**Kick-off: tracked robot chassis**

Our customer is a start-up that builds rescue robots. It has arms, stretchers and sensor masts, but nothing to carry them over rubble. It needs a radio-controlled, battery-driven chassis on two tracks, sold bare. The first five must be with fire crews in four months; after that we expect 60 a year.

**What it must do**
- Carry 120 kg, centred. Superstructures bolt down with six M6 screws, in two rows 356 mm apart at 198 mm pitch.
- Climb and descend 30° fully loaded, and stay put there with the power off.
- Reach at least 2 km/h on the flat.
- Run two hours on a charge at a mean draw of 400 W. The crews' chargers are for 48 V packs.
- Pass a 15 mm stone under any road wheel, loaded, without lifting the chassis. Keep 50 mm under the hull, loaded, on level ground.
- Take 2.5 g knocks, and being turned against a wall at full load.
- Stop both tracks at one press, whatever the software is doing.

**Limits**
- It passes a 700 mm doorway and fits a 1.2 m lift, aerials included.
- It weighs 80 kg, so that four people can lift it.
- It works outdoors in rain and mud, but is not submerged. Crews must be able to reach everything inside with hand tools.

**Money**
The chassis sells at about €15,000, so it may cost us €8,000 to build. Tooling for the whole product may not exceed €4,000, because the start-up will want changes after the first trials.

**Means**
We machine, weld, print and assemble in house. Our regular suppliers cast, forge, mould plastics and rubber, extrude, cut and fold sheet, wind springs, coat metal and make circuit boards.

## Design

I start with the loads. If the chassis comes out near 90 kg, it weighs 210 kg with its payload, or 2,060 N. On a 30° slope gravity pulls back with 1,030 N, and rolling resistance of a tenth of the load square to the slope adds about 180 N. That is 604 N per track. A skid turn on dry ground (friction 0.7, tracks 519 mm apart, 577 mm from first to last road wheel) asks about 400 N per track. So the climb sizes the drives.

**Two drives in a narrow hull**

The hull goes between the tracks, which keeps the battery low. The tracks are 87 mm wide with 16 mm gaps, and the hull is 400 mm wide, 396 mm inside.

Both sprockets sit on one axis at the rear, so the drives face each other. A motor 170 mm long with an in-line gearhead of about 100 mm makes 270 mm, or 540 mm for two. Even a hull widened to the doorway limit would have only about 485 mm inside. I therefore take right-angle planetary gearboxes and lay the motors lengthwise.

The belt's cords run at a radius of 87 mm, so the climb needs 604 × 0.087 = 53 N m per sprocket. A bought 750 W servo motor gives 2.4 N m; through 40:1 and some loss that is 85 N m rated and 170 N m peak. The gearbox is good for 110 N m continuously and 176 N m in peaks. At 3,000 rpm the sprocket turns at 75 rpm, which is 2.5 km/h. The motor's spring-applied brake holds 3.2 × 40 = 128 N m, where the slope asks 45.

At peak torque the track pulls 1,950 N, and its tension adds about 400 N. A gearbox's output bearings shouldn't carry that on an overhang. The sprocket sits on a hollow shaft with two 6907 bearings of its own, in an aluminium housing. They stand 30 mm apart, the outer one 22.5 mm inboard of the track's middle. It takes 2,350 × 52.5 / 30 = 4.1 kN, against a 9.5 kN rating.

**A hull that carries posts**

Aluminium sheet 3 mm thick would weigh half as much as 2 mm steel. But 17 steel posts a side hold the running gear, and they could no longer be welded in. Each would need a flange, screws and a seal. I choose laser-cut, folded and welded steel: S235 for belly and deck, S355 for the walls, with a 3 mm doubler behind the drive and most of the posts. It needs no tooling beyond jigs, and a changed bracket is a changed file. The price is mass.

The payload's six blind nuts lie 20 mm inside the wall. At 2.5 g each carries 490 N. If 60 mm of deck sheet held it at the wall alone, the stress would be 490 × 20 / (60 × 2² / 6) = 245 MPa, above the sheet's 235. So a rib stands under the deck within 30 mm of every nut, and takes the load down the wall.

The hatch fits between the two payload rows: 315 by 616 mm, with an opening of 275 by 575 mm. Battery, electronics and both drives pass through it. Six coaming screws run along the sides and four at the ends; a foam gasket is squeezed to 2.5 mm round metal stops.

**Wheels that follow stones**

Rigid wheels would lift the whole load over each stone. Torsion bars across the hull would take up its floor and need a sealed moving joint at each wall. I put the springs outside: each of six road wheels a side hangs on an arm about 88 mm long, pulled by a tension spring.

At full bump the spring of a rear arm pulls 760 N on a 37 mm lever. This balances about 385 N at the wheel, 72 mm out. At droop the wheel bears 105 N. The foremost wheels stand 5 mm higher, so on level ground the other ten bear most of the load, about 190 N each. The loaded chassis then sinks about 5 mm of 25; I allow 8. Urethane buffers end the travel. There are no dampers, which 2.5 km/h lets me risk.

The track's lugs are 16 mm wide and run between paired wheel discs 18 mm apart. In the same gap stand the 6 mm arms and a 5 mm side plate, with 2 mm between them, 2 mm to the inner discs and 3 mm to the outer. The plate is screwed to the posts from outside and carries the approach wheel, carrier rollers and idler.

A spring of 8 N/mm, pressed from 86 to 50 mm, pushes the idler forward with about 290 N and takes up the track that the rising arms release. In reverse, the drive's pull runs over the idler: on the loaded climb that presses it back with some 850 N, more than the spring holds. So a shoulder on the plunger stops the idler after 2 mm.

**What the tooling limit decides**

The chassis has 36 wheel discs, or 2,160 a year, which would suit moulding. But moulds for the discs would eat the tooling budget before the first trial. They are turned from black acetal rod. Hubs, posts and pins are turned too, and arms and side plates are laser-cut. Sprockets are milled from 6061 and anodised. Tracks, motors, gearboxes, drivers and battery are bought. The arms' journals run bare in mud, so pivot posts and approach hubs are stainless.

**Power, stop and wiring**

A 48 V, 20 Ah pack holds 960 Wh, which lasts 2.4 hours at 400 W. It sits forward of the middle, against the weight of the drives at the rear. The stop button lies in series with the contactor's coil, both brakes and the drivers' enable line, so no software stands between the press and the stop. On a descent the motors feed back about 450 W. With a full battery, two 10 ohm resistors take it: 56² / 10 = 314 W each. Leads from the rear control plate run through clips and grommets along the walls. No cable crosses a moving joint.

**Assembly and service**

The hull is welded with a side plate as the jig for its posts, then coated. Springs, buffers and arms go onto the posts, and each side plate, built up on the bench, closes over them. The drives are lowered through the hatch, slid outward into the sprocket shafts and screwed from outside. Each track goes on with its sprocket, idler drawn back. Then come electronics, control plate, battery and hatch. For service, ten screws open the hatch and four free the battery strap.

**Check against the brief**

- Payload 120 kg on the six-screw pattern: the pattern is met. The strength of deck and running gear, also at 2.5 g, is to be tested; the first hull gets a proof load.
- 30° climb: met in torque, 53 N m against 85 rated; holding: met in torque, 45 against 128. Grip is to be tested for both. Tipping isn't shown: with its centre of gravity above the hatch's middle, the loaded chassis would tip over its rearmost wheels, if they were rigid, once that lies 277 / tan 30° = 480 mm high. The springs give on the downhill side and lower this limit well below that, so it must be worked out with them for each superstructure. Long 30° descents on a full battery: missed, as the resistors are rated 100 W each and carry them only briefly. The control board must slow them to 0.4 km/h: the motors then return 450 × 0.4 / 2.5 = 72 W, which even one resistor bears alone.
- Speed: met, 2.5 km/h. Running time: met with a new pack, 2.4 h against 2; missed once age or frost takes more than a sixth of its charge, so the pack's supplier must state both losses. 48 V pack: met in voltage; the charging socket bears 5 A, so I ask the start-up for the chargers' current, end voltage and plug.
- 15 mm stone: to be tested. Evenly loaded, each wheel keeps about 17 mm of travel, but the drives' weight presses the rearmost ones deeper. Clearance: to be tested at the rear for the same reason; it is about 62 mm under the drain valves if the hull sinks evenly.
- Turning against a wall: missed by a little on paper, and to be tested. I estimate 330 MPa in the neck of the idler's fork and about 370 beside the foremost spacer, against a yield of 355. A loaded spin into a wall at full speed may bend the plate's nose by a few millimetres. The side plates must be cut from S700MC, whose yield of 700 MPa covers both places at the same thickness.
- One-press stop: to be tested on each unit; the wiring is laid out for it.
- Doorway: met, 611 mm over the wheel screws. Lift: met, about 1,030 mm with aerials.
- Mass 80 kg: missed, about 90 kg. Hull and drives make up more than half. I see no cheap way to shed 10 kg, so I ask the start-up: may five people lift it, each still under 20 kg?
- Rain and mud: to be tested. Access with hand tools: met for battery and electronics, through the hatch; missed for the drives. Their shafts are bonded into the sprocket shafts with retaining compound, so a drive comes out only with heat and a puller, once its track and sprocket are off. A screw puller strong enough to do it cold must come with the chassis. The compound holds 260 N m on a 20 mm shaft, so the puller must press with 260 / 0.01 = 26 kN, which is to be tried. The springs outside need a puller too.
- Build cost, tooling cost and the four months: not costed; suppliers' prices and delivery times must be in before release. Stock sheet, turned parts and bought drives serve all three, and keep tooling to jigs if the tracks are a stock size. If not, their mould counts against the €4,000.

Still open: the brakes have no hand release, so a dead robot needs 24 V on their plugs. On a slope that sets it rolling, so a long release lead must come with it, whose button closes the brakes when let go. The sprockets have no guard. They can draw in a hand, so each needs a sheet guard where the track runs on, for which the doorway leaves 44 mm a side. None of the changes I call for is in the model yet; all of them hold up its release. Spring life is untested, and the bending stress in the hooks must be worked out first; the control board's firmware is still to be written.

design.py (build123d, millimetres) builds the pieces and their assembly, and ends with product, the parts list, where each made piece names the folder of its shop programs. Its other words: bodies: what moves as one, the first standing still; joins: how the copies of a body hold; joints: a tree, each at 0 in the pose drawn; stops: copies that meet at the end of a range; couples: gears, screws, belts and cables; rolls: how it runs on the floor; springs: their two ends; cables: drawn only; order: each copy with the way it comes from, and how far; show: about six seconds of the product at work; along: threaded on before the wire is fixed; bends: pressed aside as the other moves; carries: the load of its use; yearly: how many are made in a year; spec: the ratings, loads, sizes and flows of such a product; drives: what moves each axis; tools: tool points with their payload. Part 1 of 3:

FILE: design.py
"""Tracked robot chassis: a welded steel hull between two rubber tracks, each with six sprung road wheels.

+Y is forward, +X is the robot's right, and the origin lies on the floor under the middle of the hatch.
"""
import math

from build123d import *


RIGHT, LEFT = SIDES = (1, -1)
OUTER, INNER = ENDS = (1, -1)
UP = (Align.CENTER, Align.CENTER, Align.MIN)
DOWN = (Align.CENTER, Align.CENTER, Align.MAX)
CLEAR = {3: 3.4, 4: 4.5, 5: 5.5, 6: 6.6, 8: 9}  # ISO 273 clearance holes
PITCH = {3: 0.5, 4: 0.7, 5: 0.8, 6: 1, 8: 1.25, 12: 1.75}  # ISO 261 coarse threads
PLAIN_WASHER = {6: (6.4, 12, 1.6), 8: (8.4, 16, 1.6)}  # ISO 7089
CLINCH = {4: (5.4, 7.9, 2), 5: (6.4, 8.7, 2), 6: (8.7, 11, 4)}  # self-clinching nuts: hole, body, height
BLIND_NUT_FLANGE, BLIND_NUT_SHANK, BLIND_NUT_D, BLIND_NUT_L, BLIND_NUT_THREAD = (11.1, 1.3), 1.4, 7.8, 12.7, 8  # M6 with a closed barrel
FOAM_T, FOAM_SET, GASKET_STOP = 4, 2.5, {4: (4.3, 7), 5: (5.3, 8)}  # foam gaskets, squeezed down to a ring round each screw
FOAM_SINK = (FOAM_T - FOAM_SET) / 2  # foam is drawn at its free thickness, midway in its gap
BONDED_SEAL, BONDED_SEAL_T = {4: (4.1, 7), 5: (5.7, 9)}, 1  # under the heads of the screws that rain reaches
EDGE, POST_EDGE = 0.5, 0.3  # lead-in chamfers of turned pieces: as a rule, and on thin walls
EDGE_BREAK = 0.4  # chamfer on the cut edges that a hand meets, where the sheet is too large to be tumbled
SEAT_PRESS, JOURNAL_PRESS = 0.01, 0.01  # ball bearings: M7 in their seats, k5 on their shafts
WELD_PLAY = 0.2  # of a hub, sleeve, post or pin in the hole that it is welded into

# Hull
SHEET, BEND_R = 2, 2
HULL_W, FLOOR_Z, DECK_Z = 400, 72, 315
DECK_END, REAR_DROP = 405, 78  # the deck falls at 45 degrees at both ends
NOSE_DROP, NOSE_LOW, GLACIS = 55, 190, 60
WALL_X = HULL_W / 2
INSIDE_W = HULL_W - 2 * SHEET
REAR_Y, SEAM_Z = -DECK_END - REAR_DROP, DECK_Z - REAR_DROP
NOSE_Y, NOSE_Z = DECK_END + NOSE_DROP, DECK_Z - NOSE_DROP
GLACIS_Y = NOSE_Y - (NOSE_LOW - FLOOR_Z) / math.tan(math.radians(GLACIS))
SEAM = SHEET * math.tan(math.radians(22.5))  # deck and belly meet at their inner edges and leave a vee for the weld
BELLY_PATH = [(REAR_Y, SEAM_Z - SEAM), (REAR_Y, FLOOR_Z), (GLACIS_Y, FLOOR_Z), (NOSE_Y, NOSE_LOW), (NOSE_Y, NOSE_Z - SEAM)]
DECK_PATH = [(NOSE_Y - SEAM / 2**0.5, NOSE_Z + SEAM / 2**0.5), (DECK_END, DECK_Z), (-DECK_END, DECK_Z), (REAR_Y + SEAM / 2**0.5, SEAM_Z + SEAM / 2**0.5)]
DOUBLER_T, DOUBLER_Z, DOUBLER_END, DOUBLER_PAD = 3, (116, 180), 302, (116, 116)
CROSS_Y, CROSS_W, CROSS_H = (-115, 90, 280), 40, 20
CROSS_Z = FLOOR_Z + SHEET + CROSS_H
DRAINS, DRAIN_STEM, DRAIN_PCD, DRAIN_HOLE, DRAIN_D = [(0, -455), (0, 350)], 4, 12, 3, 20  # umbrella valves let water out of the floor, and none in
LIMBER_D, LIMBER_X, LIMBER_Z = 6, 160, 5  # water passes the cross members here
RIB_Y, RIB_FOOT, RIB_WAIST, RIB_HEAD, RIB_RELIEF = (-178, -28, 214), (54, 6), (20, 40), 44, 4  # ribs on the walls
RIB_HEIGHT = DECK_Z - FLOOR_Z - 2 * SHEET
PAYLOAD_HOLES = [(s * 178, y) for s in SIDES for y in (-198, 0, 198)]

# Hatch and handles
HATCH_W, HATCH_L, HATCH_T, HATCH_R = 315, 616, 3, 3
HATCH_SCREW_X, HATCH_SCREW_Y, HATCH_END_PITCH, HATCH_SIDE_PITCH = 145, 295, 150, 198
COAMING_W, COAMING_H = 15, 6
OPENING = (2 * HATCH_SCREW_X - COAMING_W, 2 * HATCH_SCREW_Y - COAMING_W)
COAMING = (2 * HATCH_SCREW_X + COAMING_W, 2 * HATCH_SCREW_Y + COAMING_W)
HATCH_SCREWS = [(s * HATCH_SCREW_X, k * HATCH_SIDE_PITCH) for s in SIDES for k in (-1, 0, 1)] + [(s * HATCH_END_PITCH / 2, e * HATCH_SCREW_Y) for s in SIDES for e in ENDS]
HATCH_Z = DECK_Z + COAMING_H + FOAM_SET
HANDLE_Y, HANDLE_SPAN, HANDLE_H, HANDLE_W, HANDLE_FOOT, HANDLE_BAR = 256, 124, 23, 10, 10, 6
HANDLE_R, HANDLE_INNER_R, HANDLE_THREAD = 16, 11, 9.5
HANDLE_SCREWS = [(s * HANDLE_SPAN / 2, e * HANDLE_Y) for e in ENDS for s in SIDES]

# Control plate: u runs across the rear slope and v up it, both from its middle
PANEL, PANEL_T, PANEL_R, PANEL_SCREW_GRID = (217, 53), 3, 4, (204, 42)
PANEL_WINDOW, PANEL_WINDOW_R = (194, 36), 8
PANEL_TOP = FOAM_SET + PANEL_T
SLOPE = Plane((0, REAR_Y + REAR_DROP / 2, SEAM_Z + REAR_DROP / 2), x_dir=(1, 0, 0), z_dir=(0, -1, 1))
PANEL_SCREWS = [(s * PANEL_SCREW_GRID[0] / 2, e * PANEL_SCREW_GRID[1] / 2) for s in SIDES for e in ENDS]
AERIALS, AERIAL_L, JACK_D, JACK_HOLE = [(s * 88, 8) for s in SIDES], 147, 6.35, 6.5  # RP-SMA, 1/4-36 UNS
SWITCH_AT, SWITCH_D = (-48, 0), 22
METER_AT, METER, METER_R, METER_BODY = (12, 0), (64, 32), 2, (58.6, 28.6)
STOP_AT, STOP_D = (66, 0), 16
SOCKET_AT, SOCKET_D, SOCKET_PITCH = (87, -8), 8, 0.75
PANEL_PLAY = 0.3
FLAT_SEAL_T, FLAT_SEAL_SET = 1, 0.8  # rubber under the meter and the two buttons, free and tightened

# Track and wheels; places are (y, z)
TRACK_W, TRACK_GAP = 87, 16
TRACK_X = WALL_X + TRACK_GAP + TRACK_W / 2
BELT_T, CLEAT_H, CLEAT_FOOT, CLEAT_TOP, CLEAT_INSET, CLEATS = 10, 7, 15, 10, 3, 100
LUG_W, LUG_TIP_W, LUG_H, LUG_FOOT, LUG_TOP = 16, 13, 14, 24, 12
WHISKER_D, WHISKER_L = 1.4, 4
WHEEL_D, IDLER_D, DISC_W, DISC_GAP, DISC_EDGE = 76, 132, 27, 18, 1
DISC_RIM = 6
WHEEL_PITCH, AXLE_Z = 118, BELT_T + CLEAT_H + WHEEL_D / 2
SPROCKET, APPROACH, IDLER = (-418, 142), (372, 110), (390, 221)
ROAD_WHEELS = [(-277 + k * WHEEL_PITCH, AXLE_Z) for k in range(5)] + [(300, 60)]
CARRIERS = [(-296, 246), (45, 248)]
WHEELS = {**{f"road wheel {k + 1}": p for k, p in enumerate(ROAD_WHEELS)}, "rear carrier": CARRIERS[0], "front carrier": CARRIERS[1], "approach wheel": APPROACH, "idler": IDLER}
WHEEL_BEARING = (12, 28, 8)  # 6001
HUB_D, HUB_L, HUB_BORE = 32, 50, 26
HUB_SEAT_L = WHEEL_BEARING[2] + 0.15  # so that the screws clamp the inner rings only, and never the balls
HUB_SEAT, AXLE_D = WHEEL_BEARING[1] - SEAT_PRESS, WHEEL_BEARING[0] + JOURNAL_PRESS
CLIP_GROOVE, CLIP_SLOT, CLIP_T = {32: 30.3, 35: 33}, 1.6, 1.5  # DIN 471
WHEEL_W = DISC_GAP + 2 * DISC_W
AXLE_L, AXLE_SHOULDER, AXLE_THREAD = WHEEL_W - 1, 15, 16  # it ends short of the sleeves, which the washers clamp
SLEEVE_D, SLEEVE_FLANGE, SLEEVE_FLANGE_T, SLEEVE_PRESS = 15, 17, 1.5, 0.08
SLEEVE_L, SLEEVE_BORE = (WHEEL_W - HUB_L) / 2, WHEEL_BEARING[0] + 0.05
WASHER_D, WASHER_T = 24, 2  # ISO 7093, M8

# Side plate and the posts that carry it. The posts are welded into the hull; the plate is screwed to their ends.
PLATE_T, ARM_T, ARM_GAP, CORNER_R = 5, 6, 2, 2
PLATE_X, ARM_X = TRACK_X + ARM_GAP / 2, TRACK_X - ARM_GAP / 2 - ARM_T  # inner faces
PLATE_BOTTOM, PLATE_TOP, PLATE_STEP = 74, 231, 202
POST_L, POST_D, POST_NECK, SPACER_D, POST_THREAD = PLATE_X - WALL_X, 16, 13, 14, 16
POST_FOOT, POST_HOLLOW = (12, SHEET + DOUBLER_T), (9, 38)  # a spigot through wall and doubler, drilled out to save weight
LOCATOR, LOCATOR_PLAY = (11, PLATE_T - 0.5), 0.3  # the anchor posts' ends enter the plate and carry its weight
ARM_RUN, ARM_DROP, ARM_SWING, OVERRUN = 46, 75, 24, 2  # an arm meets its buffer at the swing's end, and a hard knock squeezes that by the overrun
PIVOTS = [(y + ARM_RUN, z + ARM_DROP) for y, z in ROAD_WHEELS[:5]]
ANCHOR_OFF, SPACER_OFF = (29, 36), 45  # from each pivot
ANCHORS = [(PIVOTS[0][0] + ANCHOR_OFF[0] + k * WHEEL_PITCH, PIVOTS[0][1] + ANCHOR_OFF[1]) for k in range(-1, 5)]  # the first is a stud on the wall, behind the plate's end
LOW_SPACERS, HIGH_SPACERS = [(y + SPACER_OFF, z) for y, z in PIVOTS[1:4]], [(-150, 216), (-6, 216), (300, 189)]
SPACERS = LOW_SPACERS + HIGH_SPACERS
FRONT_BUFFER = (281, 134)

# Suspension arms
EYE_R, NOTCH_W = 21, 35
PIVOT_EYE_R, LEVER, LEVER_ANGLE, LEVER_EYE_R, SADDLE = 20, 37, 110, 12, (52, 94, 6)  # the saddle's tip: how far out, its angle and radius
BUSH = (14, 16, 12, 22, 1)  # bore, seat, length, flange, its thickness
PIVOT_SLEEVE_D, PIVOT_SLEEVE_L, PIVOT_FLOAT, PIVOT_PLAY = 22, 26, 0.2, 0.05
PIVOT_SLEEVE_X = PLATE_X - PIVOT_FLOAT - BUSH[4] - PIVOT_SLEEVE_L
JOURNAL_L = PIVOT_SLEEVE_L + 2 * (BUSH[4] + PIVOT_FLOAT)
BUFFER_D, BUFFER_BORE, BUFFER_L, BUFFER_PLAY, STUB_HEAD = 28, 14, 7, 1, 1.5
STOP_PIN_D, STOP_PIN_L, DROOP_REACH = 12, 7, 28  # the hanging arm lies on a pin in the side plate, this far along it
PIN_D, PIN_NECK, PIN_SPIGOT, HOOK_GROOVE, HOOK_LAND = 14, 11, 10, 6, 3
STUD_FOOT, STUD_FOOT_L = 24, 6
# Tension springs, shot-peened and wound without initial tension. Their eyes pass over the ends of posts and pins
ARM_SPRING = {"x": 233, "wire": 5.5, "outer": 36, "coils": 8, "free": 90.5}  # 41 N/mm: 105 to 385 N at the wheel; the payload takes a third of its 25 mm
FRONT_SPRING = {"x": 216.5, "wire": 5, "outer": 29, "coils": 13.5, "free": 108.5}  # 34 N/mm: 150 to 415 N at the wheel, which the track's tension doesn't lift

# The front arm swings round the approach wheel's hub
FRONT_SWING, FRONT_LEVER, FRONT_LEVER_ANGLE, FRONT_EYE_R, FRONT_SADDLE = 18.5, 48, 133, 22, (94, 195, 9)
FRONT_HOLLOW, NOSE_HOLLOW = (36, 3), (35, -2)  # arm and plate shun the lugs between two wheels: radius, and what stays beyond the line of the eyes
NOSE_BLEND_R = 28  # the plate's edges sweep into the eye of the approach hub, which carries the front arm, and into the neck of the idler's fork
FRONT_STOP_R, FRONT_STOP_ANGLE, SLOT_PLAY = 40, 158, 0.8
FRONT_JOURNAL, FRONT_SLEEVE_D, FRONT_SLEEVE_L = 35, 43, 11
FRONT_BUSH_D, FRONT_BUSH_L, FRONT_BUSH_T, FRONT_BUSH_PLAY, FRONT_BUSH_PRESS = 38, 7, 1.8, 0.2, 0.08  # pressing closes the bore by as much
FRONT_SLEEVE_X = ARM_X - FRONT_SLEEVE_L
SHIM_D, SHIM_T = 45, 0.5  # DIN 988, picked from 0.1 to 1 for the end float
FRONT_CLIP_X = FRONT_SLEEVE_X - FRONT_BUSH_T - PIVOT_FLOAT - SHIM_T

# Tensioner: a spring pushes the idler forward, and takes up the 17 mm of track that the arms give back as they rise.
# It is set with the robot empty: the plunger is screwed off the rod until its shoulder stands 2 short of the washer, and the nut locks it.
IDLER_RANGE, IDLER_SLACK = (-2, 14), -7  # screwed right on, the plunger draws the idler back to free the track
IDLER_SPRING = {"wire": 3, "outer": 24, "coils": 11, "free": 86, "fitted": 50}  # 8 N/mm and 290 N, for 200 N in the track
SHOE, SHOE_PLAY, SHOE_ROCK, SHOE_WASHER_D, SHOE_WASHER_T, SHOE_FLOAT = (44, 40), 0.6, 0.9, 56, 2, 0.6
IDLER_CLIP_X = PLATE_X + PLATE_T + SHOE_WASHER_T + SHOE_FLOAT
SLIDE_EYE_R, SLIDE_TAIL_W = 23, 22
ROD_D, ROD_L, ROD_LAP, ROD_END, ROD_NUT = 12, 100, 20, 312, (18, 6)
ROD_X = PLATE_X - ROD_D / 2 - 0.5
PLUNGER_Y, PLUNGER_HEX, PLUNGER_HEAD, PLUNGER_D, PLUNGER_THREAD = 231, 24, 12, 16, 40
LUG_BUSH, SEAT_WASHER, E_CLIP = (10, 12, 10, 18, 1), (10.5, 30, 2.5), (8, 16, 1)  # as BUSH; ISO 7093; DIN 6799: groove, outside, thickness
TENSION_LUG, LUG_SINK = (20, 10, 50), 18  # across, along and high
SEAT_Y = PLUNGER_Y - PLUNGER_HEAD - IDLER_SPRING["fitted"]
LUG_Y = SEAT_Y - SEAT_WASHER[2] - TENSION_LUG[1] / 2
E_CLIP_Y = LUG_Y - TENSION_LUG[1] / 2 - LUG_BUSH[4] - IDLER_RANGE[1]

# Track drive
SPROCKET_D, SPROCKET_ROOT, SPROCKET_X, TEETH, SPROCKET_PHASE = 164, 114, 286, 12, 12
SPROCKET_W = SPROCKET_X - TRACK_X + DISC_GAP / 2
GAP_R, GAP_FLANK, TIP_R = 10, 17, 3  # root radius, half angle and tip rounding of a tooth gap
SPROCKET_PCD, SPROCKET_WEB, SPROCKET_SPOT = 42, 8, (26, 0.6)
SPROCKET_RECESS, SPROCKET_PILOT = 100, 5
GUIDE_WEB, MUD_HOLE, MUD_PCD = 3, 14, 130  # the lugs run between a web in the tooth gaps and the guide ring, as between a wheel's discs
RING_W, RING_WALL, RING_BORE, RING_SPIGOT, RING_PLAY, RING_PCD, RING_THREAD = 17.5, 4, 92, 2, 0.1, 116, 10
DRIVE_BEARING, SEAL = (35, 55, 10), (40, 55, 7)  # 6907 and DIN 3760
GEARBOX_X, FRAME, GEARBOX_PILOT, GEARBOX_PCD, GEARBOX_SHAFT, GEARBOX_SHAFT_L = 192, 80, 60, 70, 20, 39
GEARBOX_INPUT_Z, GEARBOX_INPUT_X, RATIO = -120, 85, 40
MOTOR_L, MOTOR_PILOT, MOTOR_PCD, MOTOR_SHAFT, MOTOR_SHAFT_L, MOTOR_FLANGE = 170, 70, 90, 19, 35, 8
KEY, KEY_DEPTH, KEYWAY_DEPTH = (6, 28), 3.5, 2.8  # DIN 6885 A
HOUSING_D, HOUSING_L, HOUSING_FLANGE, HOUSING_FLANGE_T, HOUSING_PCD, HOUSING_SEAL = 86, 60, 116, 8, 100, 0.5
HOUSING_RECESS, HOUSING_BORE, DRIVE_SEATS, SEAL_Z = 4, 50, (10, 40), 52  # from the gearbox's face
HOUSING_FLANGE_Z, HOUSING_HOLE = WALL_X + HOUSING_SEAL - GEARBOX_X, HOUSING_D + 0.4
HOUSING_SEAT, SHAFT_D = DRIVE_BEARING[1] - SEAT_PRESS, DRIVE_BEARING[0] + JOURNAL_PRESS
SHAFT_START, SHAFT_FLANGE, SHAFT_FLANGE_T = 4, 54, 12
SHAFT_END = SPROCKET_X - SPROCKET_WEB - GEARBOX_X
SHAFT_GROOVE = CLIP_GROOVE[DRIVE_BEARING[0]]

# Battery and electronics
BATTERY, BATTERY_Y, BATTERY_LIP, BATTERY_PLAY = (220, 140, 120), 185, 20, 0.5
PAD_T, PAD_SET = 10, 6.5  # foam, free and under the strap
BATTERY_Z = FLOOR_Z + 2 * SHEET
STRAP_W, STRAP_SCREW_X, STRAP_TOE = 70, 22, 10
STRAP_SCREWS = [(s * STRAP_SCREW_X, y) for y in CROSS_Y[1:] for s in SIDES]
TRAY_W, TRAY_Y, TRAY_T, TRAY_NOTCH = 260, (-138, 108), 5, (84, 72)
TRAY_Z = CROSS_Z + TRAY_T
TRAY_SCREWS = [(s * 36, CROSS_Y[0]) for s in SIDES] + [(s * 110, CROSS_Y[1]) for s in SIDES]
FOOT_T = 3.5  # of the units on the tray
UNITS = {  # place on the tray, and screws from its middle
    "right driver": ((86, -64), [(i * 30, j * 64) for i in SIDES for j in SIDES]),
    "left driver": ((-86, -64), [(i * 30, j * 64) for i in SIDES for j in SIDES]),
    "receiver": ((0, -120), [(-23, 0), (23, 0)]),
    "contactor": ((0, -62), [(0, -28), (0, 28)]),
    "fuse holder": ((0, 8), [(-34, 0), (34, 0)]),
    "bus bar": ((0, 48), [(-34, 0), (34, 0)]),
    "converter": ((-86, 46), [(-35, 0), (35, 0)]),
    "precharge module": ((72, 94), [(-23, 0), (23, 0)]),
    "charging diode": ((-72, 94), [(-23, 0), (23, 0)]),
}
UNIT_SCREWS = [(x + i, y + j) for (x, y), screws in UNITS.values() for i, j in screws]
RESISTOR_AT, RESISTOR_HOLES, RESISTOR_HOLE = (21, -212), [(0, -63), (0, 63)], 6  # on the floor, which takes their heat
RESISTOR_STUDS = [(s * RESISTOR_AT[0], RESISTOR_AT[1] + y) for s in SIDES for x, y in RESISTOR_HOLES]
WELD_STUD = (5.5, 1, 10)  # ISO 13918 PT, M4: flange, its height, length
BOARD, BOARD_T, BOARD_R, BOARD_AT, BOARD_HOLE, STANDOFF_L = (82, 66), 1.6, 3, (87, 46), 3.2, 8
BOARD_HOLES = [(i * 36.5, j * 28.5) for i in SIDES for j in SIDES]
BOARD_PLUGS = {"supply": (-22, 27.5), "stop": (-11, 27.5), "precharge": (0, 27.5), "contactor": (9.5, 27.5), "left brake": (19, 27.5), "right brake": (28.5, 27.5),
               "feedback": (32, -5), "receiver": (-20, -27.5), "left bus": (6, -27.5), "right bus": (21, -27.5)}
BOARD_Z = TRAY_Z + STANDOFF_L
CLIP_Y, CLIP_HEIGHT, CLIP_BORE, CLIP_STAND = -320, 255, 14, 10
GROMMET_HOLE, GROMMET_BORE, GROMMET_D, GROMMET_LIP, GROMMET_STAND = 20, 15, 25, 2, 16


def polar(r, angle, centre=(0, 0)):
    return centre[0] + r * math.cos(math.radians(angle)), centre[1] + r * math.sin(math.radians(angle))


def ring_of(pcd, count, start=0, centre=(0, 0)):
    return [polar(pcd / 2, start + k * 360 / count, centre) for k in range(count)]


def bearing_of(a, b):
    """Distance and direction from a to b."""
    return math.dist(a, b), math.degrees(math.atan2(b[1] - a[1], b[0] - a[0]))


def tangents(circles):
    """For circles (x, y, r) in anticlockwise order: the direction from each one's centre to the point where a taut band leaves it."""
    return [bearing_of(a[:2], b[:2])[1] - math.degrees(math.acos((a[2] - b[2]) / math.dist(a[:2], b[:2]))) for a, b in zip(circles, circles[1:] + circles[:1])]


def band(circles, grow=0):
    """The face inside a taut band round circles; one of negative radius presses it in from outside."""
    leave = tangents(circles)
    with BuildSketch() as face:
        with BuildLine():
            for k, (x, y, r) in enumerate(circles):
                nx, ny, nr = circles[(k + 1) % len(circles)]
                wrap = (leave[k] - leave[k - 1]) % 360 - 360 * (r < 0)
                ThreePointArc(*[polar(r + grow, leave[k - 1] + part * wrap, (x, y)) for part in (0, 0.5, 1)])
                Line(polar(r + grow, leave[k], (x, y)), polar(nr + grow, leave[k], (nx, ny)))
        make_face()
    return face.sketch


def hollow(a, b, r, left):
    """For a band: the circle that presses it in midway from a to b, and leaves so much beyond the line between them."""
    span, way = bearing_of(a, b)
    return *polar(r + left, way - 90, polar(span / 2, way, a)), -r


def arc_slot(centre, r, start, end, width):
    with BuildSketch() as slot:
        SlotArc(Edge.make_three_point_arc(*[polar(r, a, centre) for a in (start, (start + end) / 2, end)]), width)
    return slot.sketch


def corners(sketch, points):
    return [min(sketch.vertices(), key=lambda v: math.dist((v.X, v.Y), p)) for p in points]


def sharp(sketch):
    """The corners where the outline turns by more than 15 degrees."""
    def ways(vertex):
        return [e.tangent_at(t) * way for e in sketch.edges() for t, way in ((0, 1), (1, -1)) if (e.position_at(t) - Vector(vertex)).length < 1e-4]
    return [v for v in sketch.vertices() if Vector.get_angle(*ways(v)) < 165]


def turns(path):
    """The angle of each bend of a path, positive to the left."""
    ways = [bearing_of(a, b)[1] for a, b in zip(path, path[1:])]
    return [(b - a + 180) % 360 - 180 for a, b in zip(ways, ways[1:])]


def folded(path):
    """The section of a folded sheet that lies to the left of path."""
    ways, bends = [bearing_of(a, b)[1] for a, b in zip(path, path[1:])], turns(path)
    inner = [polar(SHEET / math.cos(math.radians(t / 2)), w + 90 + t / 2, p) for p, w, t in zip(path, ways[:1] + ways, [0, *bends, 0])]
    with BuildSketch() as section:
        Polygon(*path, *inner[::-1], align=None)
        for a, b, t in zip(path[1:], inner[1:], bends):
            fillet(corners(section, [a if t > 0 else b]), BEND_R + SHEET)
            fillet(corners(section, [b if t > 0 else a]), BEND_R)
    return section.sketch


def holes(points, d):
    with BuildSketch() as round_holes:
        with Locations(*points):
            Circle(d / 2)
    return round_holes.sketch


def rims(part, *where):
    """The circular edges about Z with these (diameter, z)."""
    return [e for e in part.edges().filter_by(GeomType.CIRCLE) if any(abs(e.radius - d / 2) < 1e-3 and (e.arc_center - Vector(0, 0, z)).length < 1e-3 for d, z in where)]


def outlines(part):
    """The outer edges of a flat piece's two faces."""
    return [e for face in part.faces().filter_by(Plane.XY) for e in face.outer_wire().edges()]


def mouths(part, d):
    """The edges of all holes of this diameter."""
    return part.edges().filter_by(GeomType.CIRCLE).filter_by(lambda e: abs(e.radius - d / 2) < 1e-3)


def seam_edges(part, path):
    """The outer edges at the two ends of a piece that is folded across x."""
    return [part.edges().filter_by(Axis.X).sort_by_distance((0, *end))[0] for end in (path[0], path[-1])]


def groove(d, floor, z, width):
    """What a groove takes out of diameter d, from z up."""
    with BuildPart() as ring:
        with BuildSketch(Plane.XY.offset(z)):
            Circle(d / 2 + 1)
            Circle(floor / 2, mode=Mode.SUBTRACT)
        extrude(amount=width)
    return ring.part


def drilled(d, depth):
    """A blind hole down from z = 0, with the drill's point."""
    with BuildPart() as hole:
        with BuildSketch(Plane.XZ):
            Polygon((0, 0), (0, -depth - 0.18 * d), (d / 2, -depth), (d / 2, 0), align=None)
        revolve(axis=Axis.Z)
    return hole.part


def tapped(d, depth):
    """A blind tapped hole down from z = 0, with its drilled run-out and the drill's point."""
    core = drilled(d - PITCH[d], depth + 3 * PITCH[d])
    with BuildPart() as hole:
        add(core)
        Cylinder(d / 2, depth, align=DOWN)
    return hole.part


# ---------------------------------------------------------------- hull
HOUSING_SCREWS = ring_of(HOUSING_PCD, 6)
GEARBOX_SCREWS = ring_of(GEARBOX_PCD, 4, 45)
MOTOR_SCREWS = ring_of(MOTOR_PCD, 4, 45)
SPROCKET_SCREWS = ring_of(SPROCKET_PCD, 6, 15)
RING_SCREWS = ring_of(RING_PCD, 6, 180 / TEETH)  # in every other tooth


def wall_holes(spacers, screw_hole):
    with BuildSketch() as pattern:
        add(holes([SPROCKET], HOUSING_HOLE))
        add(holes(ring_of(HOUSING_PCD, 6, centre=SPROCKET), screw_hole))
        add(holes(PIVOTS + ANCHORS + spacers, POST_FOOT[0] + WELD_PLAY))
    return pattern.sketch


def make_side_wall():
    cut = wall_holes(SPACERS, CLEAR[6])
    with BuildPart() as wall:
        with BuildSketch() as outline:
            Polygon((REAR_Y, SEAM_Z), *BELLY_PATH[1:-1], (NOSE_Y, NOSE_Z), *DECK_PATH[1:-1], align=None)
            fillet(outline.vertices(), BEND_R + SHEET)
            add(cut, mode=Mode.SUBTRACT)
        extrude(amount=SHEET)
        chamfer(outlines(wall), EDGE_BREAK)
    return wall.part


def make_wall_doubler():
    """Spreads the loads of the drive and the posts over the thin wall"""
    cut = wall_holes(LOW_SPACERS, CLINCH[6][0])
    with BuildPart() as doubler:
        with BuildSketch() as outline:
            with Locations(SPROCKET):
                Rectangle(*DOUBLER_PAD)
            with Locations((SPROCKET[0], DOUBLER_Z[0])):
                Rectangle(DOUBLER_END - SPROCKET[0], DOUBLER_Z[1] - DOUBLER_Z[0], align=(Align.MIN, Align.MIN))
            fillet(outline.vertices(), 3)
            add(cut, mode=Mode.SUBTRACT)
        extrude(amount=DOUBLER_T)
    return doubler.part


def make_wall_rib():
    """Carries the payload from the deck down the wall, and stiffens the wall against the posts; x from the wall, y from the floor"""
    floor = FLOOR_Z + SHEET
    with BuildPart() as rib:
        with BuildSketch() as outline:
            Polygon((0, 0), (RIB_FOOT[0], 0), RIB_FOOT, RIB_WAIST, (RIB_HEAD, RIB_HEIGHT), (0, RIB_HEIGHT), align=None)
            chamfer(corners(outline, [(0, 0), (0, RIB_HEIGHT)]), RIB_RELIEF)
            with Locations((0, sum(DOUBLER_Z) / 2 - floor)):
                Rectangle(2 * DOUBLER_T, DOUBLER_Z[1] - DOUBLER_Z[0] + RIB_RELIEF, mode=Mode.SUBTRACT)
            add(holes([(GROMMET_STAND, CLIP_HEIGHT - floor)], GROMMET_HOLE), mode=Mode.SUBTRACT)
        extrude(amount=SHEET)
    return rib.part


def make_belly():
    section = Plane.YZ * folded(BELLY_PATH)
    with BuildPart() as belly:
        extrude(section, amount=INSIDE_W / 2, both=True)
        with BuildSketch(Plane.XY.offset(FLOOR_Z)):
            add(holes(DRAINS, DRAIN_STEM))
            add(holes([p for drain in DRAINS for p in ring_of(DRAIN_PCD, 4, centre=drain)], DRAIN_HOLE))
        extrude(amount=SHEET, mode=Mode.SUBTRACT)
        chamfer(seam_edges(belly, BELLY_PATH), EDGE_BREAK)
    return belly.part


def panel_window():
    with BuildSketch() as window:
        RectangleRounded(*PANEL_WINDOW, PANEL_WINDOW_R)
    return window.sketch


def hatch_opening():
    with BuildSketch() as opening:
        RectangleRounded(*OPENING, 2)
    return opening.sketch


def make_deck():
    section, opening, window = Plane.YZ * folded(DECK_PATH), hatch_opening(), panel_window()
    with BuildPart() as deck:
        extrude(section, amount=INSIDE_W / 2, both=True)
        with BuildSketch(Plane.XY.offset(DECK_Z)):
            add(opening)
            add(holes(HATCH_SCREWS, CLEAR[5]))
            add(holes(PAYLOAD_HOLES, CLINCH[6][0]))
        extrude(amount=-SHEET, mode=Mode.SUBTRACT)
        with BuildSketch(SLOPE):
            add(window)
            add(holes(PANEL_SCREWS, CLINCH[4][0]))
        extrude(amount=-SHEET, mode=Mode.SUBTRACT)
        underside = deck.faces().filter_by(Plane.XY).sort_by(Axis.Z)[0]  # the coaming covers the opening's upper edge
        chamfer(underside.inner_wires().sort_by(SortBy.LENGTH)[-1].edges(), EDGE_BREAK)
        chamfer(seam_edges(deck, DECK_PATH), EDGE_BREAK)
        chamfer(mouths(deck, CLINCH[6][0]).group_by(Axis.Z)[-1], EDGE_BREAK)  # the lower edges stay square for the clinch nuts
    return deck.part


CROSS_PATH = [(CROSS_W / 2, 0), (CROSS_W / 2, CROSS_H), (-CROSS_W / 2, CROSS_H), (-CROSS_W / 2, 0)]
CROSS_HOLES = sorted({x for x, y in TRAY_SCREWS + STRAP_SCREWS})  # one pattern serves all three members


def make_cross_member():
    section = Plane.YZ * folded(CROSS_PATH)
    with BuildPart() as member:
        extrude(section, amount=INSIDE_W / 2, both=True)
        with BuildSketch(Plane.XY.offset(CROSS_H)):
            add(holes([(x, 0) for x in CROSS_HOLES], CLINCH[5][0]))
        extrude(amount=-SHEET, mode=Mode.SUBTRACT)
        with BuildSketch(Plane.XZ):
            add(holes([(s * LIMBER_X, LIMBER_Z) for s in SIDES], LIMBER_D))
        extrude(amount=CROSS_W / 2, both=True, mode=Mode.SUBTRACT)
    return member.part


BATTERY_TRAY_PATH = [(s * (BATTERY[0] / 2 + BATTERY_PLAY + SHEET), z) for s, z in ((-1, BATTERY_LIP), (-1, 0), (1, 0), (1, BATTERY_LIP))]


def make_battery_tray():
    section = Plane.XZ * folded(BATTERY_TRAY_PATH)
    with BuildPart() as tray:
        extrude(section, amount=BATTERY[1] / 2 - 10, both=True)
    return tray.part


def coaming_bar(length, places):
    with BuildPart() as bar:
        Box(length, COAMING_W, COAMING_H, align=UP)
        with Locations(*[(x, 0) for x in places]):
            Cylinder(5 / 2, COAMING_H, align=UP, mode=Mode.SUBTRACT)  # M5
    return bar.part


COAMING_SIDE = (COAMING[1], (-HATCH_SIDE_PITCH, 0, HATCH_SIDE_PITCH))
COAMING_END = (OPENING[0], (-HATCH_END_PITCH / 2, HATCH_END_PITCH / 2))


def make_coaming_side():
    return coaming_bar(*COAMING_SIDE)


def make_coaming_end():
    return coaming_bar(*COAMING_END)


def make_hatch():
    with BuildPart() as hatch:
        with BuildSketch():
            RectangleRounded(HATCH_W, HATCH_L, HATCH_R)
            add(holes(HATCH_SCREWS + HANDLE_SCREWS, CLEAR[5]), mode=Mode.SUBTRACT)
        extrude(amount=HATCH_T)
        chamfer(outlines(hatch), EDGE_BREAK)
    return hatch.part


def make_hatch_gasket():
    with BuildPart() as gasket:
        with BuildSketch():
            RectangleRounded(*COAMING, 2)
            RectangleRounded(*OPENING, 2, mode=Mode.SUBTRACT)
            add(holes(HATCH_SCREWS, GASKET_STOP[5][1]), mode=Mode.SUBTRACT)
        extrude(amount=FOAM_T)
    return gasket.part


def handle_bow():
    with BuildSketch() as bow:
        Rectangle(HANDLE_SPAN + HANDLE_FOOT, HANDLE_H, align=(Align.CENTER, Align.MIN))
        fillet(bow.vertices().group_by(Axis.Y)[-1], HANDLE_R)
        Rectangle(HANDLE_SPAN - HANDLE_FOOT, HANDLE_H - HANDLE_BAR, align=(Align.CENTER, Align.MIN), mode=Mode.SUBTRACT)
        fillet(corners(bow, [(s * (HANDLE_SPAN - HANDLE_FOOT) / 2, HANDLE_H - HANDLE_BAR) for s in SIDES]), HANDLE_INNER_R)
    return bow.sketch


def make_handle():
    """Lies on its side: the feet stand on y = 0."""
    bow, hole = handle_bow(), tapped(5, HANDLE_THREAD)
    with BuildPart() as handle:
        extrude(bow, amount=HANDLE_W / 2, both=True)
        with Locations(*[Location((s * HANDLE_SPAN / 2, 0, 0), (90, 0, 0)) for s in SIDES]):
            add(hole, mode=Mode.SUBTRACT)
    return handle.part


def make_control_plate():
    with BuildPart() as plate:
        with BuildSketch():
            RectangleRounded(*PANEL, PANEL_R)
            for points, d in ((PANEL_SCREWS, CLEAR[4]), (AERIALS, JACK_HOLE), ([SWITCH_AT], SWITCH_D + PANEL_PLAY), ([STOP_AT], STOP_D + PANEL_PLAY), ([SOCKET_AT], SOCKET_D)):
                add(holes(points, d), mode=Mode.SUBTRACT)
            with Locations(METER_AT):
                Rectangle(METER_BODY[0] + PANEL_PLAY, METER_BODY[1] + PANEL_PLAY, mode=Mode.SUBTRACT)
        extrude(amount=PANEL_T)
    return plate.part


def make_panel_gasket():
    window = panel_window()
    with BuildPart() as gasket:
        with BuildSketch():
            RectangleRounded(*PANEL, PANEL_R)
            add(window, mode=Mode.SUBTRACT)
            add(holes(PANEL_SCREWS, GASKET_STOP[4][1]), mode=Mode.SUBTRACT)
        extrude(amount=FOAM_T)
    return gasket.part


def make_meter_gasket():
    """Under the meter's bezel"""
    with BuildPart() as gasket:
        with BuildSketch():
            RectangleRounded(*METER, METER_R)
            Rectangle(*METER_BODY, mode=Mode.SUBTRACT)
        extrude(amount=FLAT_SEAL_T)
    return gasket.part


# ---------------------------------------------------------------- running gear
ARM_L, ARM_ANGLE = bearing_of((0, 0), (-ARM_RUN, -ARM_DROP))
FRONT_L, FRONT_ANGLE = bearing_of(APPROACH, ROAD_WHEELS[5])
LIMB = [(0, 0, PIVOT_EYE_R), (-ARM_RUN, -ARM_DROP, EYE_R)]
LIMB_FRONT = tangents(LIMB)[1]  # the way that the limb's front edge faces
STOP_PINS = [polar(DROOP_REACH, LIMB_FRONT - 90, polar(PIVOT_EYE_R + STOP_PIN_D / 2, LIMB_FRONT, p)) for p in PIVOTS] + [polar(FRONT_STOP_R, FRONT_STOP_ANGLE, APPROACH)]
SPRING_PINS = [polar(LEVER, LEVER_ANGLE, p) for p in PIVOTS] + [polar(FRONT_LEVER, FRONT_LEVER_ANGLE, APPROACH)]
JAW_TIPS, JAW = [(IDLER[0] + 31, IDLER[1] + e * 26, 5) for e in (-1, 1)], (IDLER[0] - 12, IDLER[1], 35)  # the plate round the fork that guides the idler: at its tips and at its root
FORK_ROOT = IDLER[0] + IDLER_SLACK - SHOE[0] / 2
FORK_W, FORK_R = SHOE[1] + SHOE_PLAY, 3  # its root is rounded like the shoe's corners
PLATE_REAR = [(CARRIERS[0][0], 198), (-318, 128), (-316, 110), (-300, 86), (-260, PLATE_BOTTOM)]
PLATE_FRONT = [(296, PLATE_BOTTOM), (330, 98), APPROACH, IDLER, (JAW[0], JAW[1] + JAW[2]), (350, JAW[1] + JAW[2]), (330, PLATE_STEP)]
PLATE_BACK = [(97, PLATE_STEP), CARRIERS[1], (7, PLATE_TOP), (CARRIERS[0][0], PLATE_TOP)]
PLATE_WELD_HOLES = {HUB_D + WELD_PLAY: CARRIERS + [APPROACH], PIN_SPIGOT + WELD_PLAY: STOP_PINS}  # by diameter; no screw head covers these


def make_side_plate():
    nose = band([(*APPROACH, FRONT_EYE_R), hollow(APPROACH, JAW_TIPS[0][:2], *NOSE_HOLLOW), *JAW_TIPS, JAW])
    ears = [band([(y, z, EYE_R), (y + 25, PLATE_STEP - 25, 30)]) for y, z in CARRIERS]
    notches = [arc_slot(p, ARM_L, ARM_ANGLE - ARM_SWING - OVERRUN, ARM_ANGLE + 12, NOTCH_W) for p in PIVOTS]
    notches.append(arc_slot(APPROACH, FRONT_L, FRONT_ANGLE - FRONT_SWING - OVERRUN, FRONT_ANGLE + 12, NOTCH_W))
    eye_root = polar(FRONT_EYE_R, bearing_of(APPROACH, PLATE_FRONT[1])[1], APPROACH)
    with BuildPart() as plate:
        with BuildSketch() as outline:
            Polygon(*PLATE_REAR, *PLATE_FRONT, *PLATE_BACK, align=None)
            add([nose, *ears])
            add(notches, mode=Mode.SUBTRACT)  # for the wheel hubs
            with Locations((FORK_ROOT, IDLER[1])):
                RectangleRounded(2 * SHOE[0], FORK_W, FORK_R, align=(Align.MIN, Align.CENTER), mode=Mode.SUBTRACT)
            fillet(corners(outline, [eye_root, PLATE_FRONT[-1]]), NOSE_BLEND_R)
            fillet(sharp(outline), CORNER_R)
            with Locations((LUG_Y, PLATE_STEP)):
                Rectangle(TENSION_LUG[1] + WELD_PLAY, 2 * LUG_SINK, mode=Mode.SUBTRACT)
            for d, points in (*PLATE_WELD_HOLES.items(), (LOCATOR[0] + LOCATOR_PLAY, ANCHORS[1:]), (CLEAR[8], SPACERS + [FRONT_BUFFER]), (CLEAR[6], PIVOTS)):
                add(holes(points, d), mode=Mode.SUBTRACT)
        extrude(amount=PLATE_T)
        chamfer(outlines(plate), EDGE_BREAK)
        for d in PLATE_WELD_HOLES:
            chamfer(mouths(plate, d), EDGE_BREAK)
    return plate.part


def buffer_way(pivot, buffer, swing):
    """The room that a buffer sweeps in an arm. Its flanks stay clear; its end is the saddle, which meets the buffer after this swing."""
    reach, way = bearing_of(pivot, buffer)
    return arc_slot((0, 0), reach, way, way + swing - math.degrees(BUFFER_PLAY / reach), BUFFER_D + 2 * BUFFER_PLAY)


def make_arm():
    """Bell crank about its pivot"""
    hub, pin = LIMB[1][:2], polar(LEVER, LEVER_ANGLE)
    limbs = [band(LIMB), band([LIMB[0], (*polar(*SADDLE[:2]), SADDLE[2]), (*pin, LEVER_EYE_R)])]
    room = buffer_way((0, 0), ANCHOR_OFF, ARM_SWING)
    with BuildPart() as arm:
        with BuildSketch() as outline:
            add(limbs)
            add(room, mode=Mode.SUBTRACT)
            fillet(sharp(outline), CORNER_R)
            for point, d in ((hub, HUB_D), ((0, 0), PIVOT_SLEEVE_D), (pin, PIN_SPIGOT)):
                add(holes([point], d + WELD_PLAY), mode=Mode.SUBTRACT)
        extrude(amount=ARM_T)
    return arm.part


def make_front_arm():
    """Hangs on a stop pin in its slot, and rises against a buffer"""
    hub, pin = polar(FRONT_L, FRONT_ANGLE), polar(FRONT_LEVER, FRONT_LEVER_ANGLE)
    blank = band([(0, 0, FRONT_EYE_R), (*pin, LEVER_EYE_R), (*polar(*FRONT_SADDLE[:2]), FRONT_SADDLE[2]), (*hub, EYE_R), hollow(hub, (0, 0), *FRONT_HOLLOW)])
    room = buffer_way(APPROACH, FRONT_BUFFER, FRONT_SWING)
    spare = math.degrees(SLOT_PLAY / 2 / FRONT_STOP_R)
    slot = arc_slot((0, 0), FRONT_STOP_R, FRONT_STOP_ANGLE + spare, FRONT_STOP_ANGLE + FRONT_SWING + OVERRUN - spare, STOP_PIN_D + SLOT_PLAY)
    with BuildPart() as arm:
        with BuildSketch() as outline:
            add(blank)
            add(room, mode=Mode.SUBTRACT)
            fillet(sharp(outline), CORNER_R)
            add(slot, mode=Mode.SUBTRACT)
            for point, d in ((hub, HUB_D + WELD_PLAY), ((0, 0), FRONT_BUSH_D), (pin, PIN_SPIGOT + WELD_PLAY)):
                add(holes([point], d), mode=Mode.SUBTRACT)
        extrude(amount=ARM_T)
    return arm.part


def make_front_arm_sleeve():
    """Lengthens the arm's eye, so that its two bushes stand apart"""
    with BuildPart() as sleeve:
        Cylinder(FRONT_SLEEVE_D / 2, FRONT_SLEEVE_L, align=UP)
        Hole(FRONT_BUSH_D / 2)
        chamfer(rims(sleeve, (FRONT_BUSH_D, 0), (FRONT_SLEEVE_D, FRONT_SLEEVE_L)), EDGE)
    return sleeve.part


def make_front_arm_bush():
    with BuildPart() as bush:
        Cylinder((FRONT_BUSH_D + FRONT_BUSH_PRESS) / 2, FRONT_BUSH_L, align=DOWN)
        Cylinder(FRONT_SLEEVE_D / 2, FRONT_BUSH_T, align=UP)
        Hole((FRONT_JOURNAL + FRONT_BUSH_PLAY) / 2)
        chamfer(rims(bush, (FRONT_BUSH_D + FRONT_BUSH_PRESS, -FRONT_BUSH_L), (FRONT_JOURNAL + FRONT_BUSH_PLAY, FRONT_BUSH_T)), POST_EDGE)
    return bush.part


def make_idler_slide():
    """About the idler's axis; the rod is welded into its slot"""
    rod, corner = ROD_END - IDLER[0], 3
    outline = band([(0, 0, SLIDE_EYE_R), *[(rod - ROD_LAP + corner, e * (SLIDE_TAIL_W / 2 - corner), corner) for e in ENDS]])
    with BuildPart() as slide:
        with BuildSketch():
            add(outline)
            Circle((HUB_D + WELD_PLAY) / 2, mode=Mode.SUBTRACT)
            with Locations((rod, 0)):
                Rectangle(2 * ROD_LAP, ROD_D + WELD_PLAY, align=(Align.MAX, Align.CENTER), mode=Mode.SUBTRACT)
        extrude(amount=ARM_T)
    return slide.part


SHOE_BORE = HUB_D + 0.3


def make_idler_shoe():
    """Carries the idler's hub in the side plate's fork"""
    with BuildPart() as shoe:
        with BuildSketch():
            RectangleRounded(*SHOE, FORK_R)
            Circle(SHOE_BORE / 2, mode=Mode.SUBTRACT)
        extrude(amount=PLATE_T)
    return shoe.part


def make_shoe_washer():
    """One slides on each face of the fork"""
    return make_ring(SHOE_BORE, SHOE_WASHER_D, SHOE_WASHER_T)


LUG_HOLE_Z = IDLER[1] - PLATE_STEP + LUG_SINK


def make_tension_lug():
    with BuildPart() as lug:
        Box(*TENSION_LUG, align=UP)
        with BuildSketch(Plane.XZ):
            add(holes([(0, LUG_HOLE_Z)], LUG_BUSH[1]))
        extrude(amount=TENSION_LUG[1], both=True, mode=Mode.SUBTRACT)
    return lug.part


PLUNGER_NOSE, PLUNGER_SHOULDER = LUG_BUSH[0] - PIVOT_PLAY, PLUNGER_Y - SEAT_Y + IDLER_RANGE[0]
E_CLIP_Z, E_CLIP_SLOT = E_CLIP_Y - PLUNGER_Y, E_CLIP[2] + 0.05
PLUNGER_L = 4 - E_CLIP_Z


def make_plunger():
    """Down from its head: it screws onto the rod, guides the spring and slides in the lug. Its shoulder and an E-clip end the idler's travel."""
    hole, clip = tapped(ROD_D, PLUNGER_THREAD), groove(PLUNGER_NOSE, E_CLIP[0], E_CLIP_Z - E_CLIP_SLOT, E_CLIP_SLOT)
    with BuildPart() as plunger:
        with BuildSketch():
            RegularPolygon(PLUNGER_HEX / 2, 6, major_radius=False)
        extrude(amount=-PLUNGER_HEAD)
        Cylinder(PLUNGER_D / 2, PLUNGER_SHOULDER, align=DOWN)
        Cylinder(PLUNGER_NOSE / 2, PLUNGER_L, align=DOWN)
        chamfer(rims(plunger, (PLUNGER_NOSE, -PLUNGER_L), (PLUNGER_D, -PLUNGER_SHOULDER)), EDGE)
        add([hole, clip], mode=Mode.SUBTRACT)
    return plunger.part


def make_idler_spring():
    """The coils are drawn as a tube"""
    return make_ring(IDLER_SPRING["outer"] - 2 * IDLER_SPRING["wire"], IDLER_SPRING["outer"], IDLER_SPRING["fitted"])


def make_wheel_hub():
    """Its bearing seats are bored once it is welded in."""
    with BuildPart() as hub:
        Cylinder(HUB_D / 2, HUB_L)
        with Locations(*[Plane((0, 0, e * HUB_L / 2), z_dir=(0, 0, e)) for e in ENDS]):
            CounterBoreHole(HUB_BORE / 2, HUB_SEAT / 2, HUB_SEAT_L, HUB_L)
        chamfer(rims(hub, *[(d, e * HUB_L / 2) for d in (HUB_D, HUB_SEAT) for e in ENDS]), EDGE)
    return hub.part


IDLER_CLIP_Z, FRONT_CLIP_Z, JOURNAL_Z = IDLER_CLIP_X - TRACK_X, TRACK_X - FRONT_CLIP_X, TRACK_X - PLATE_X  # from the hub's middle, toward its circlip


def make_idler_hub():
    """A circlip keeps shoe and washers on it."""
    blank, clip = make_wheel_hub(), groove(HUB_D, CLIP_GROOVE[HUB_D], IDLER_CLIP_Z, CLIP_SLOT)
    with BuildPart() as hub:
        add(blank)
        add(clip, mode=Mode.SUBTRACT)
    return hub.part


def make_approach_hub():
    """Its inner half is the front arm's journal, whose shoulder lies on the side plate."""
    blank, clip = make_wheel_hub(), groove(FRONT_JOURNAL, CLIP_GROOVE[FRONT_JOURNAL], FRONT_CLIP_Z, CLIP_SLOT)
    with BuildPart() as hub:
        add(blank)
        with BuildSketch(Plane.XY.offset(JOURNAL_Z)):
            Circle(FRONT_JOURNAL / 2)
            Circle(HUB_D / 2 - EDGE, mode=Mode.SUBTRACT)
        extrude(amount=HUB_L / 2 - JOURNAL_Z)
        chamfer(rims(hub, (FRONT_JOURNAL, HUB_L / 2)), EDGE)
        add(clip, mode=Mode.SUBTRACT)
    return hub.part

def make_axle():
    hole = tapped(8, AXLE_THREAD)
    with BuildPart() as axle:
        Cylinder(AXLE_D / 2, AXLE_L)
        Cylinder(AXLE_SHOULDER / 2, HUB_L - 2 * WHEEL_BEARING[2])
        chamfer(rims(axle, *[(AXLE_D, e * AXLE_L / 2) for e in ENDS]), EDGE)
        with Locations(*[Plane((0, 0, e * AXLE_L / 2), z_dir=(0, 0, e)) for e in ENDS]):
            add(hole, mode=Mode.SUBTRACT)
    return axle.part


DISC_WEB = SLEEVE_L - SLEEVE_FLANGE_T


def disc(d):
    """Its plain face lies on z = 0, the recess within its rim below."""
    with BuildPart() as wheel:
        Cylinder(d / 2, DISC_W, align=DOWN)
        with Locations(Plane((0, 0, -DISC_W), z_dir=(0, 0, -1))):
            CounterBoreHole(SLEEVE_D / 2, d / 2 - DISC_RIM, DISC_W - DISC_WEB, DISC_W)
        chamfer(rims(wheel, (d, 0), (d, -DISC_W)), DISC_EDGE)
    return wheel.part


def make_wheel_disc():
    return disc(WHEEL_D)


def make_idler_disc():
    return disc(IDLER_D)


def make_disc_sleeve():
    """Knurled into its disc; takes the screw's clamping force from the washer to the bearing, past the plastic."""
    with BuildPart() as sleeve:
        Cylinder((SLEEVE_D + SLEEVE_PRESS) / 2, SLEEVE_L, align=UP)
        Cylinder(SLEEVE_FLANGE / 2, SLEEVE_FLANGE_T, align=UP)
        Hole(SLEEVE_BORE / 2)
        chamfer(rims(sleeve, (SLEEVE_D + SLEEVE_PRESS, SLEEVE_L)), EDGE)
    return sleeve.part


def make_pivot_sleeve():
    with BuildPart() as sleeve:
        Cylinder(PIVOT_SLEEVE_D / 2, PIVOT_SLEEVE_L, align=UP)
        Hole(BUSH[1] / 2)
        chamfer(sleeve.edges().filter_by(GeomType.CIRCLE), EDGE)
    return sleeve.part


def post(d, length, hollow_foot=True):
    """Stands on the hull's wall at z = 0, with its spigot below."""
    lightening = drilled(*POST_HOLLOW)
    with BuildPart() as part:
        Cylinder(d / 2, length, align=UP)
        Cylinder(POST_FOOT[0] / 2, POST_FOOT[1], align=DOWN)
        chamfer(rims(part, (POST_FOOT[0], -POST_FOOT[1])), POST_EDGE)
        if hollow_foot:
            with Locations(Plane((0, 0, -POST_FOOT[1]), z_dir=(0, 0, -1))):
                add(lightening, mode=Mode.SUBTRACT)
    return part.part


def hook_z(spring, face=WALL_X):
    """Where the groove for a spring's hook begins, from this face."""
    return spring["x"] - face - HOOK_GROOVE / 2


def make_pivot_post():
    """Its outer half is an arm's journal. The front spring hooks into the groove of the foremost."""
    foot, hook, hole = post(POST_D, POST_L - JOURNAL_L), groove(POST_D, POST_NECK, hook_z(FRONT_SPRING), HOOK_GROOVE), tapped(6, POST_THREAD)
    lightening = drilled(*POST_HOLLOW)
    with BuildPart() as pivot:
        add(foot)
        Cylinder((BUSH[0] - PIVOT_PLAY) / 2, POST_L, align=UP)
        chamfer(rims(pivot, (BUSH[0] - PIVOT_PLAY, POST_L)), POST_EDGE)
        add(hook, mode=Mode.SUBTRACT)
        with Locations(Plane((0, 0, -POST_FOOT[1]), z_dir=(0, 0, -1))):
            add(lightening, mode=Mode.SUBTRACT)
        with Locations((0, 0, POST_L)):
            add(hole, mode=Mode.SUBTRACT)
    return pivot.part


def make_spacer():
    blank, hole = post(SPACER_D, POST_L), tapped(8, POST_THREAD)
    with BuildPart() as spacer:
        add(blank)
        chamfer(rims(spacer, (SPACER_D, POST_L)), POST_EDGE)
        with Locations((0, 0, POST_L)):
            add(hole, mode=Mode.SUBTRACT)
    return spacer.part


def make_anchor_post():
    """With grooves for a spring's hook and for a buffer."""
    blank, hole = post(POST_D, POST_L), tapped(8, POST_THREAD)
    grooves = [groove(POST_D, POST_NECK, hook_z(ARM_SPRING), HOOK_GROOVE), groove(POST_D, BUFFER_BORE, ARM_X - WALL_X, BUFFER_L)]
    with BuildPart() as anchor:
        add(blank)
        with Locations((0, 0, POST_L)):
            Cylinder(LOCATOR[0] / 2, LOCATOR[1], align=UP)
        chamfer(rims(anchor, (LOCATOR[0], POST_L + LOCATOR[1])), EDGE)
        add(grooves, mode=Mode.SUBTRACT)
        with Locations((0, 0, POST_L + LOCATOR[1])):
            add(hole, mode=Mode.SUBTRACT)
    return anchor.part


STUD_L = hook_z(ARM_SPRING) + HOOK_GROOVE + HOOK_LAND


def make_anchor_stud():
    """Holds the rearmost spring, where no side plate backs it, on a wide foot"""
    foot, hook = post(STUD_FOOT, STUD_FOOT_L, hollow_foot=False), groove(POST_D, POST_NECK, hook_z(ARM_SPRING), HOOK_GROOVE)
    with BuildPart() as stud:
        add(foot)
        Cylinder(POST_D / 2, STUD_L, align=UP)
        chamfer(rims(stud, (POST_D, STUD_L)), EDGE)
        add(hook, mode=Mode.SUBTRACT)
    return stud.part


STUB_L = PLATE_X - ARM_X + STUB_HEAD


def make_buffer_stub():
    """Holds the front arm's buffer in its groove; z from the side plate's inner face"""
    seat = groove(POST_D, BUFFER_BORE, STUB_L - STUB_HEAD - BUFFER_L, BUFFER_L)
    with BuildPart() as stub:
        Cylinder(POST_D / 2, STUB_L, align=UP)
        chamfer(rims(stub, (POST_D, STUB_L)), EDGE)
        add(seat, mode=Mode.SUBTRACT)
        Hole(8 / 2)  # M8
    return stub.part


def make_buffer():
    with BuildPart() as buffer:
        Cylinder(BUFFER_D / 2, BUFFER_L, align=UP)
        Hole(BUFFER_BORE / 2)
    return buffer.part


def pin_length(spring):
    return HOOK_LAND - hook_z(spring, ARM_X)


def spring_pin(spring):
    """Its shoulder lies on z = 0, against the arm."""
    hook = groove(PIN_D, PIN_NECK, hook_z(spring, ARM_X), HOOK_GROOVE)
    with BuildPart() as pin:
        Cylinder(PIN_D / 2, pin_length(spring), align=DOWN)
        Cylinder(PIN_SPIGOT / 2, ARM_T, align=UP)
        chamfer(rims(pin, (PIN_D, -pin_length(spring)), (PIN_SPIGOT, ARM_T)), EDGE)
        add(hook, mode=Mode.SUBTRACT)
    return pin.part


def make_spring_pin():
    return spring_pin(ARM_SPRING)


def make_front_spring_pin():
    return spring_pin(FRONT_SPRING)


def make_stop_pin():
    """Its shoulder lies on z = 0, against the side plate."""
    with BuildPart() as pin:
        Cylinder(STOP_PIN_D / 2, STOP_PIN_L, align=DOWN)
        Cylinder(PIN_SPIGOT / 2, PLATE_T, align=UP)
        chamfer(rims(pin, (STOP_PIN_D, -STOP_PIN_L), (PIN_SPIGOT, PLATE_T)), EDGE)
    return pin.part


ARM_SPRINGS = list(zip([ARM_SPRING] * 5 + [FRONT_SPRING], ANCHORS[:5] + PIVOTS[4:], SPRING_PINS))  # each with its post and its pin


def hooks(k):
    """Where the wire of spring k passes behind its post and its pin."""
    spring, anchor, pin = ARM_SPRINGS[k]
    way = bearing_of(anchor, pin)[1]
    return polar(-(POST_NECK + spring["wire"]) / 2, way, anchor), polar((PIN_NECK + spring["wire"]) / 2, way, pin)


ARM_SPRING["fitted"], FRONT_SPRING["fitted"] = math.dist(*hooks(0)), math.dist(*hooks(5))


def tension_spring(spring):
    """From the wire's middle in one hook to that in the other. The close-wound coils are drawn as a tube"""
    wire, outer, length = spring["wire"], spring["outer"], spring["fitted"]
    mean, both_hooks = outer - wire, spring["free"] - (spring["coils"] + 1) * wire
    with BuildPart() as coil:
        with Locations((0, 0, length / 2)):
            Cylinder(outer / 2, length - both_hooks)
            Hole(outer / 2 - wire)
        for end, way in ((0, 1), (length, -1)):
            with BuildLine(Plane.XZ) as hook:
                ThreePointArc((mean / 2, end + way * mean / 2), (0, end), (-mean / 2, end + way * mean / 2))
                Line((-mean / 2, end + way * mean / 2), (-mean / 2, end + way * (mean + wire)))
            with BuildSketch(Plane((mean / 2, 0, end + way * mean / 2))):
                Circle(0.49 * wire)
            sweep(path=hook.wire())
        Box(2 * outer, 2 * outer, length, align=UP, mode=Mode.INTERSECT)
    return coil.part


def make_arm_spring():
    return tension_spring(ARM_SPRING)


def make_front_spring():
    return tension_spring(FRONT_SPRING)


TRACK_WHEELS = [(*SPROCKET, SPROCKET_D / 2), *[(*p, WHEEL_D / 2) for p in (ROAD_WHEELS[0], *ROAD_WHEELS[4:], APPROACH)], (*IDLER, IDLER_D / 2), *[(*p, WHEEL_D / 2) for p in CARRIERS[::-1]]]


def round_track(depth, count, start):
    """Even places on the track's inner face, spaced along a line at this depth in the rubber; local y points outward."""
    leave, runs = tangents(TRACK_WHEELS), []
    for k, (y, z, r) in enumerate(TRACK_WHEELS):
        ny, nz, nr = TRACK_WHEELS[(k + 1) % len(TRACK_WHEELS)]
        runs.append((math.radians((leave[k] - leave[k - 1]) % 360) * (r + depth), (y, z), r, leave[k - 1], True))
        runs.append((math.dist(polar(r, leave[k], (y, z)), polar(nr, leave[k], (ny, nz))), (y, z), r, leave[k], False))
    total, places = sum(run[0] for run in runs), []
    first = math.radians((start - leave[-1]) % 360) * (SPROCKET_D / 2 + depth)
    for n in range(count):
        s = (first + n * total / count) % total
        for length, centre, r, way, curved in runs:
            if s < length:
                way += math.degrees(s / (r + depth)) if curved else 0
                places.append(Location((*polar(0 if curved else s, way + 90, polar(r, way, centre)), 0), way - 90))
                break
            s -= length
    return places
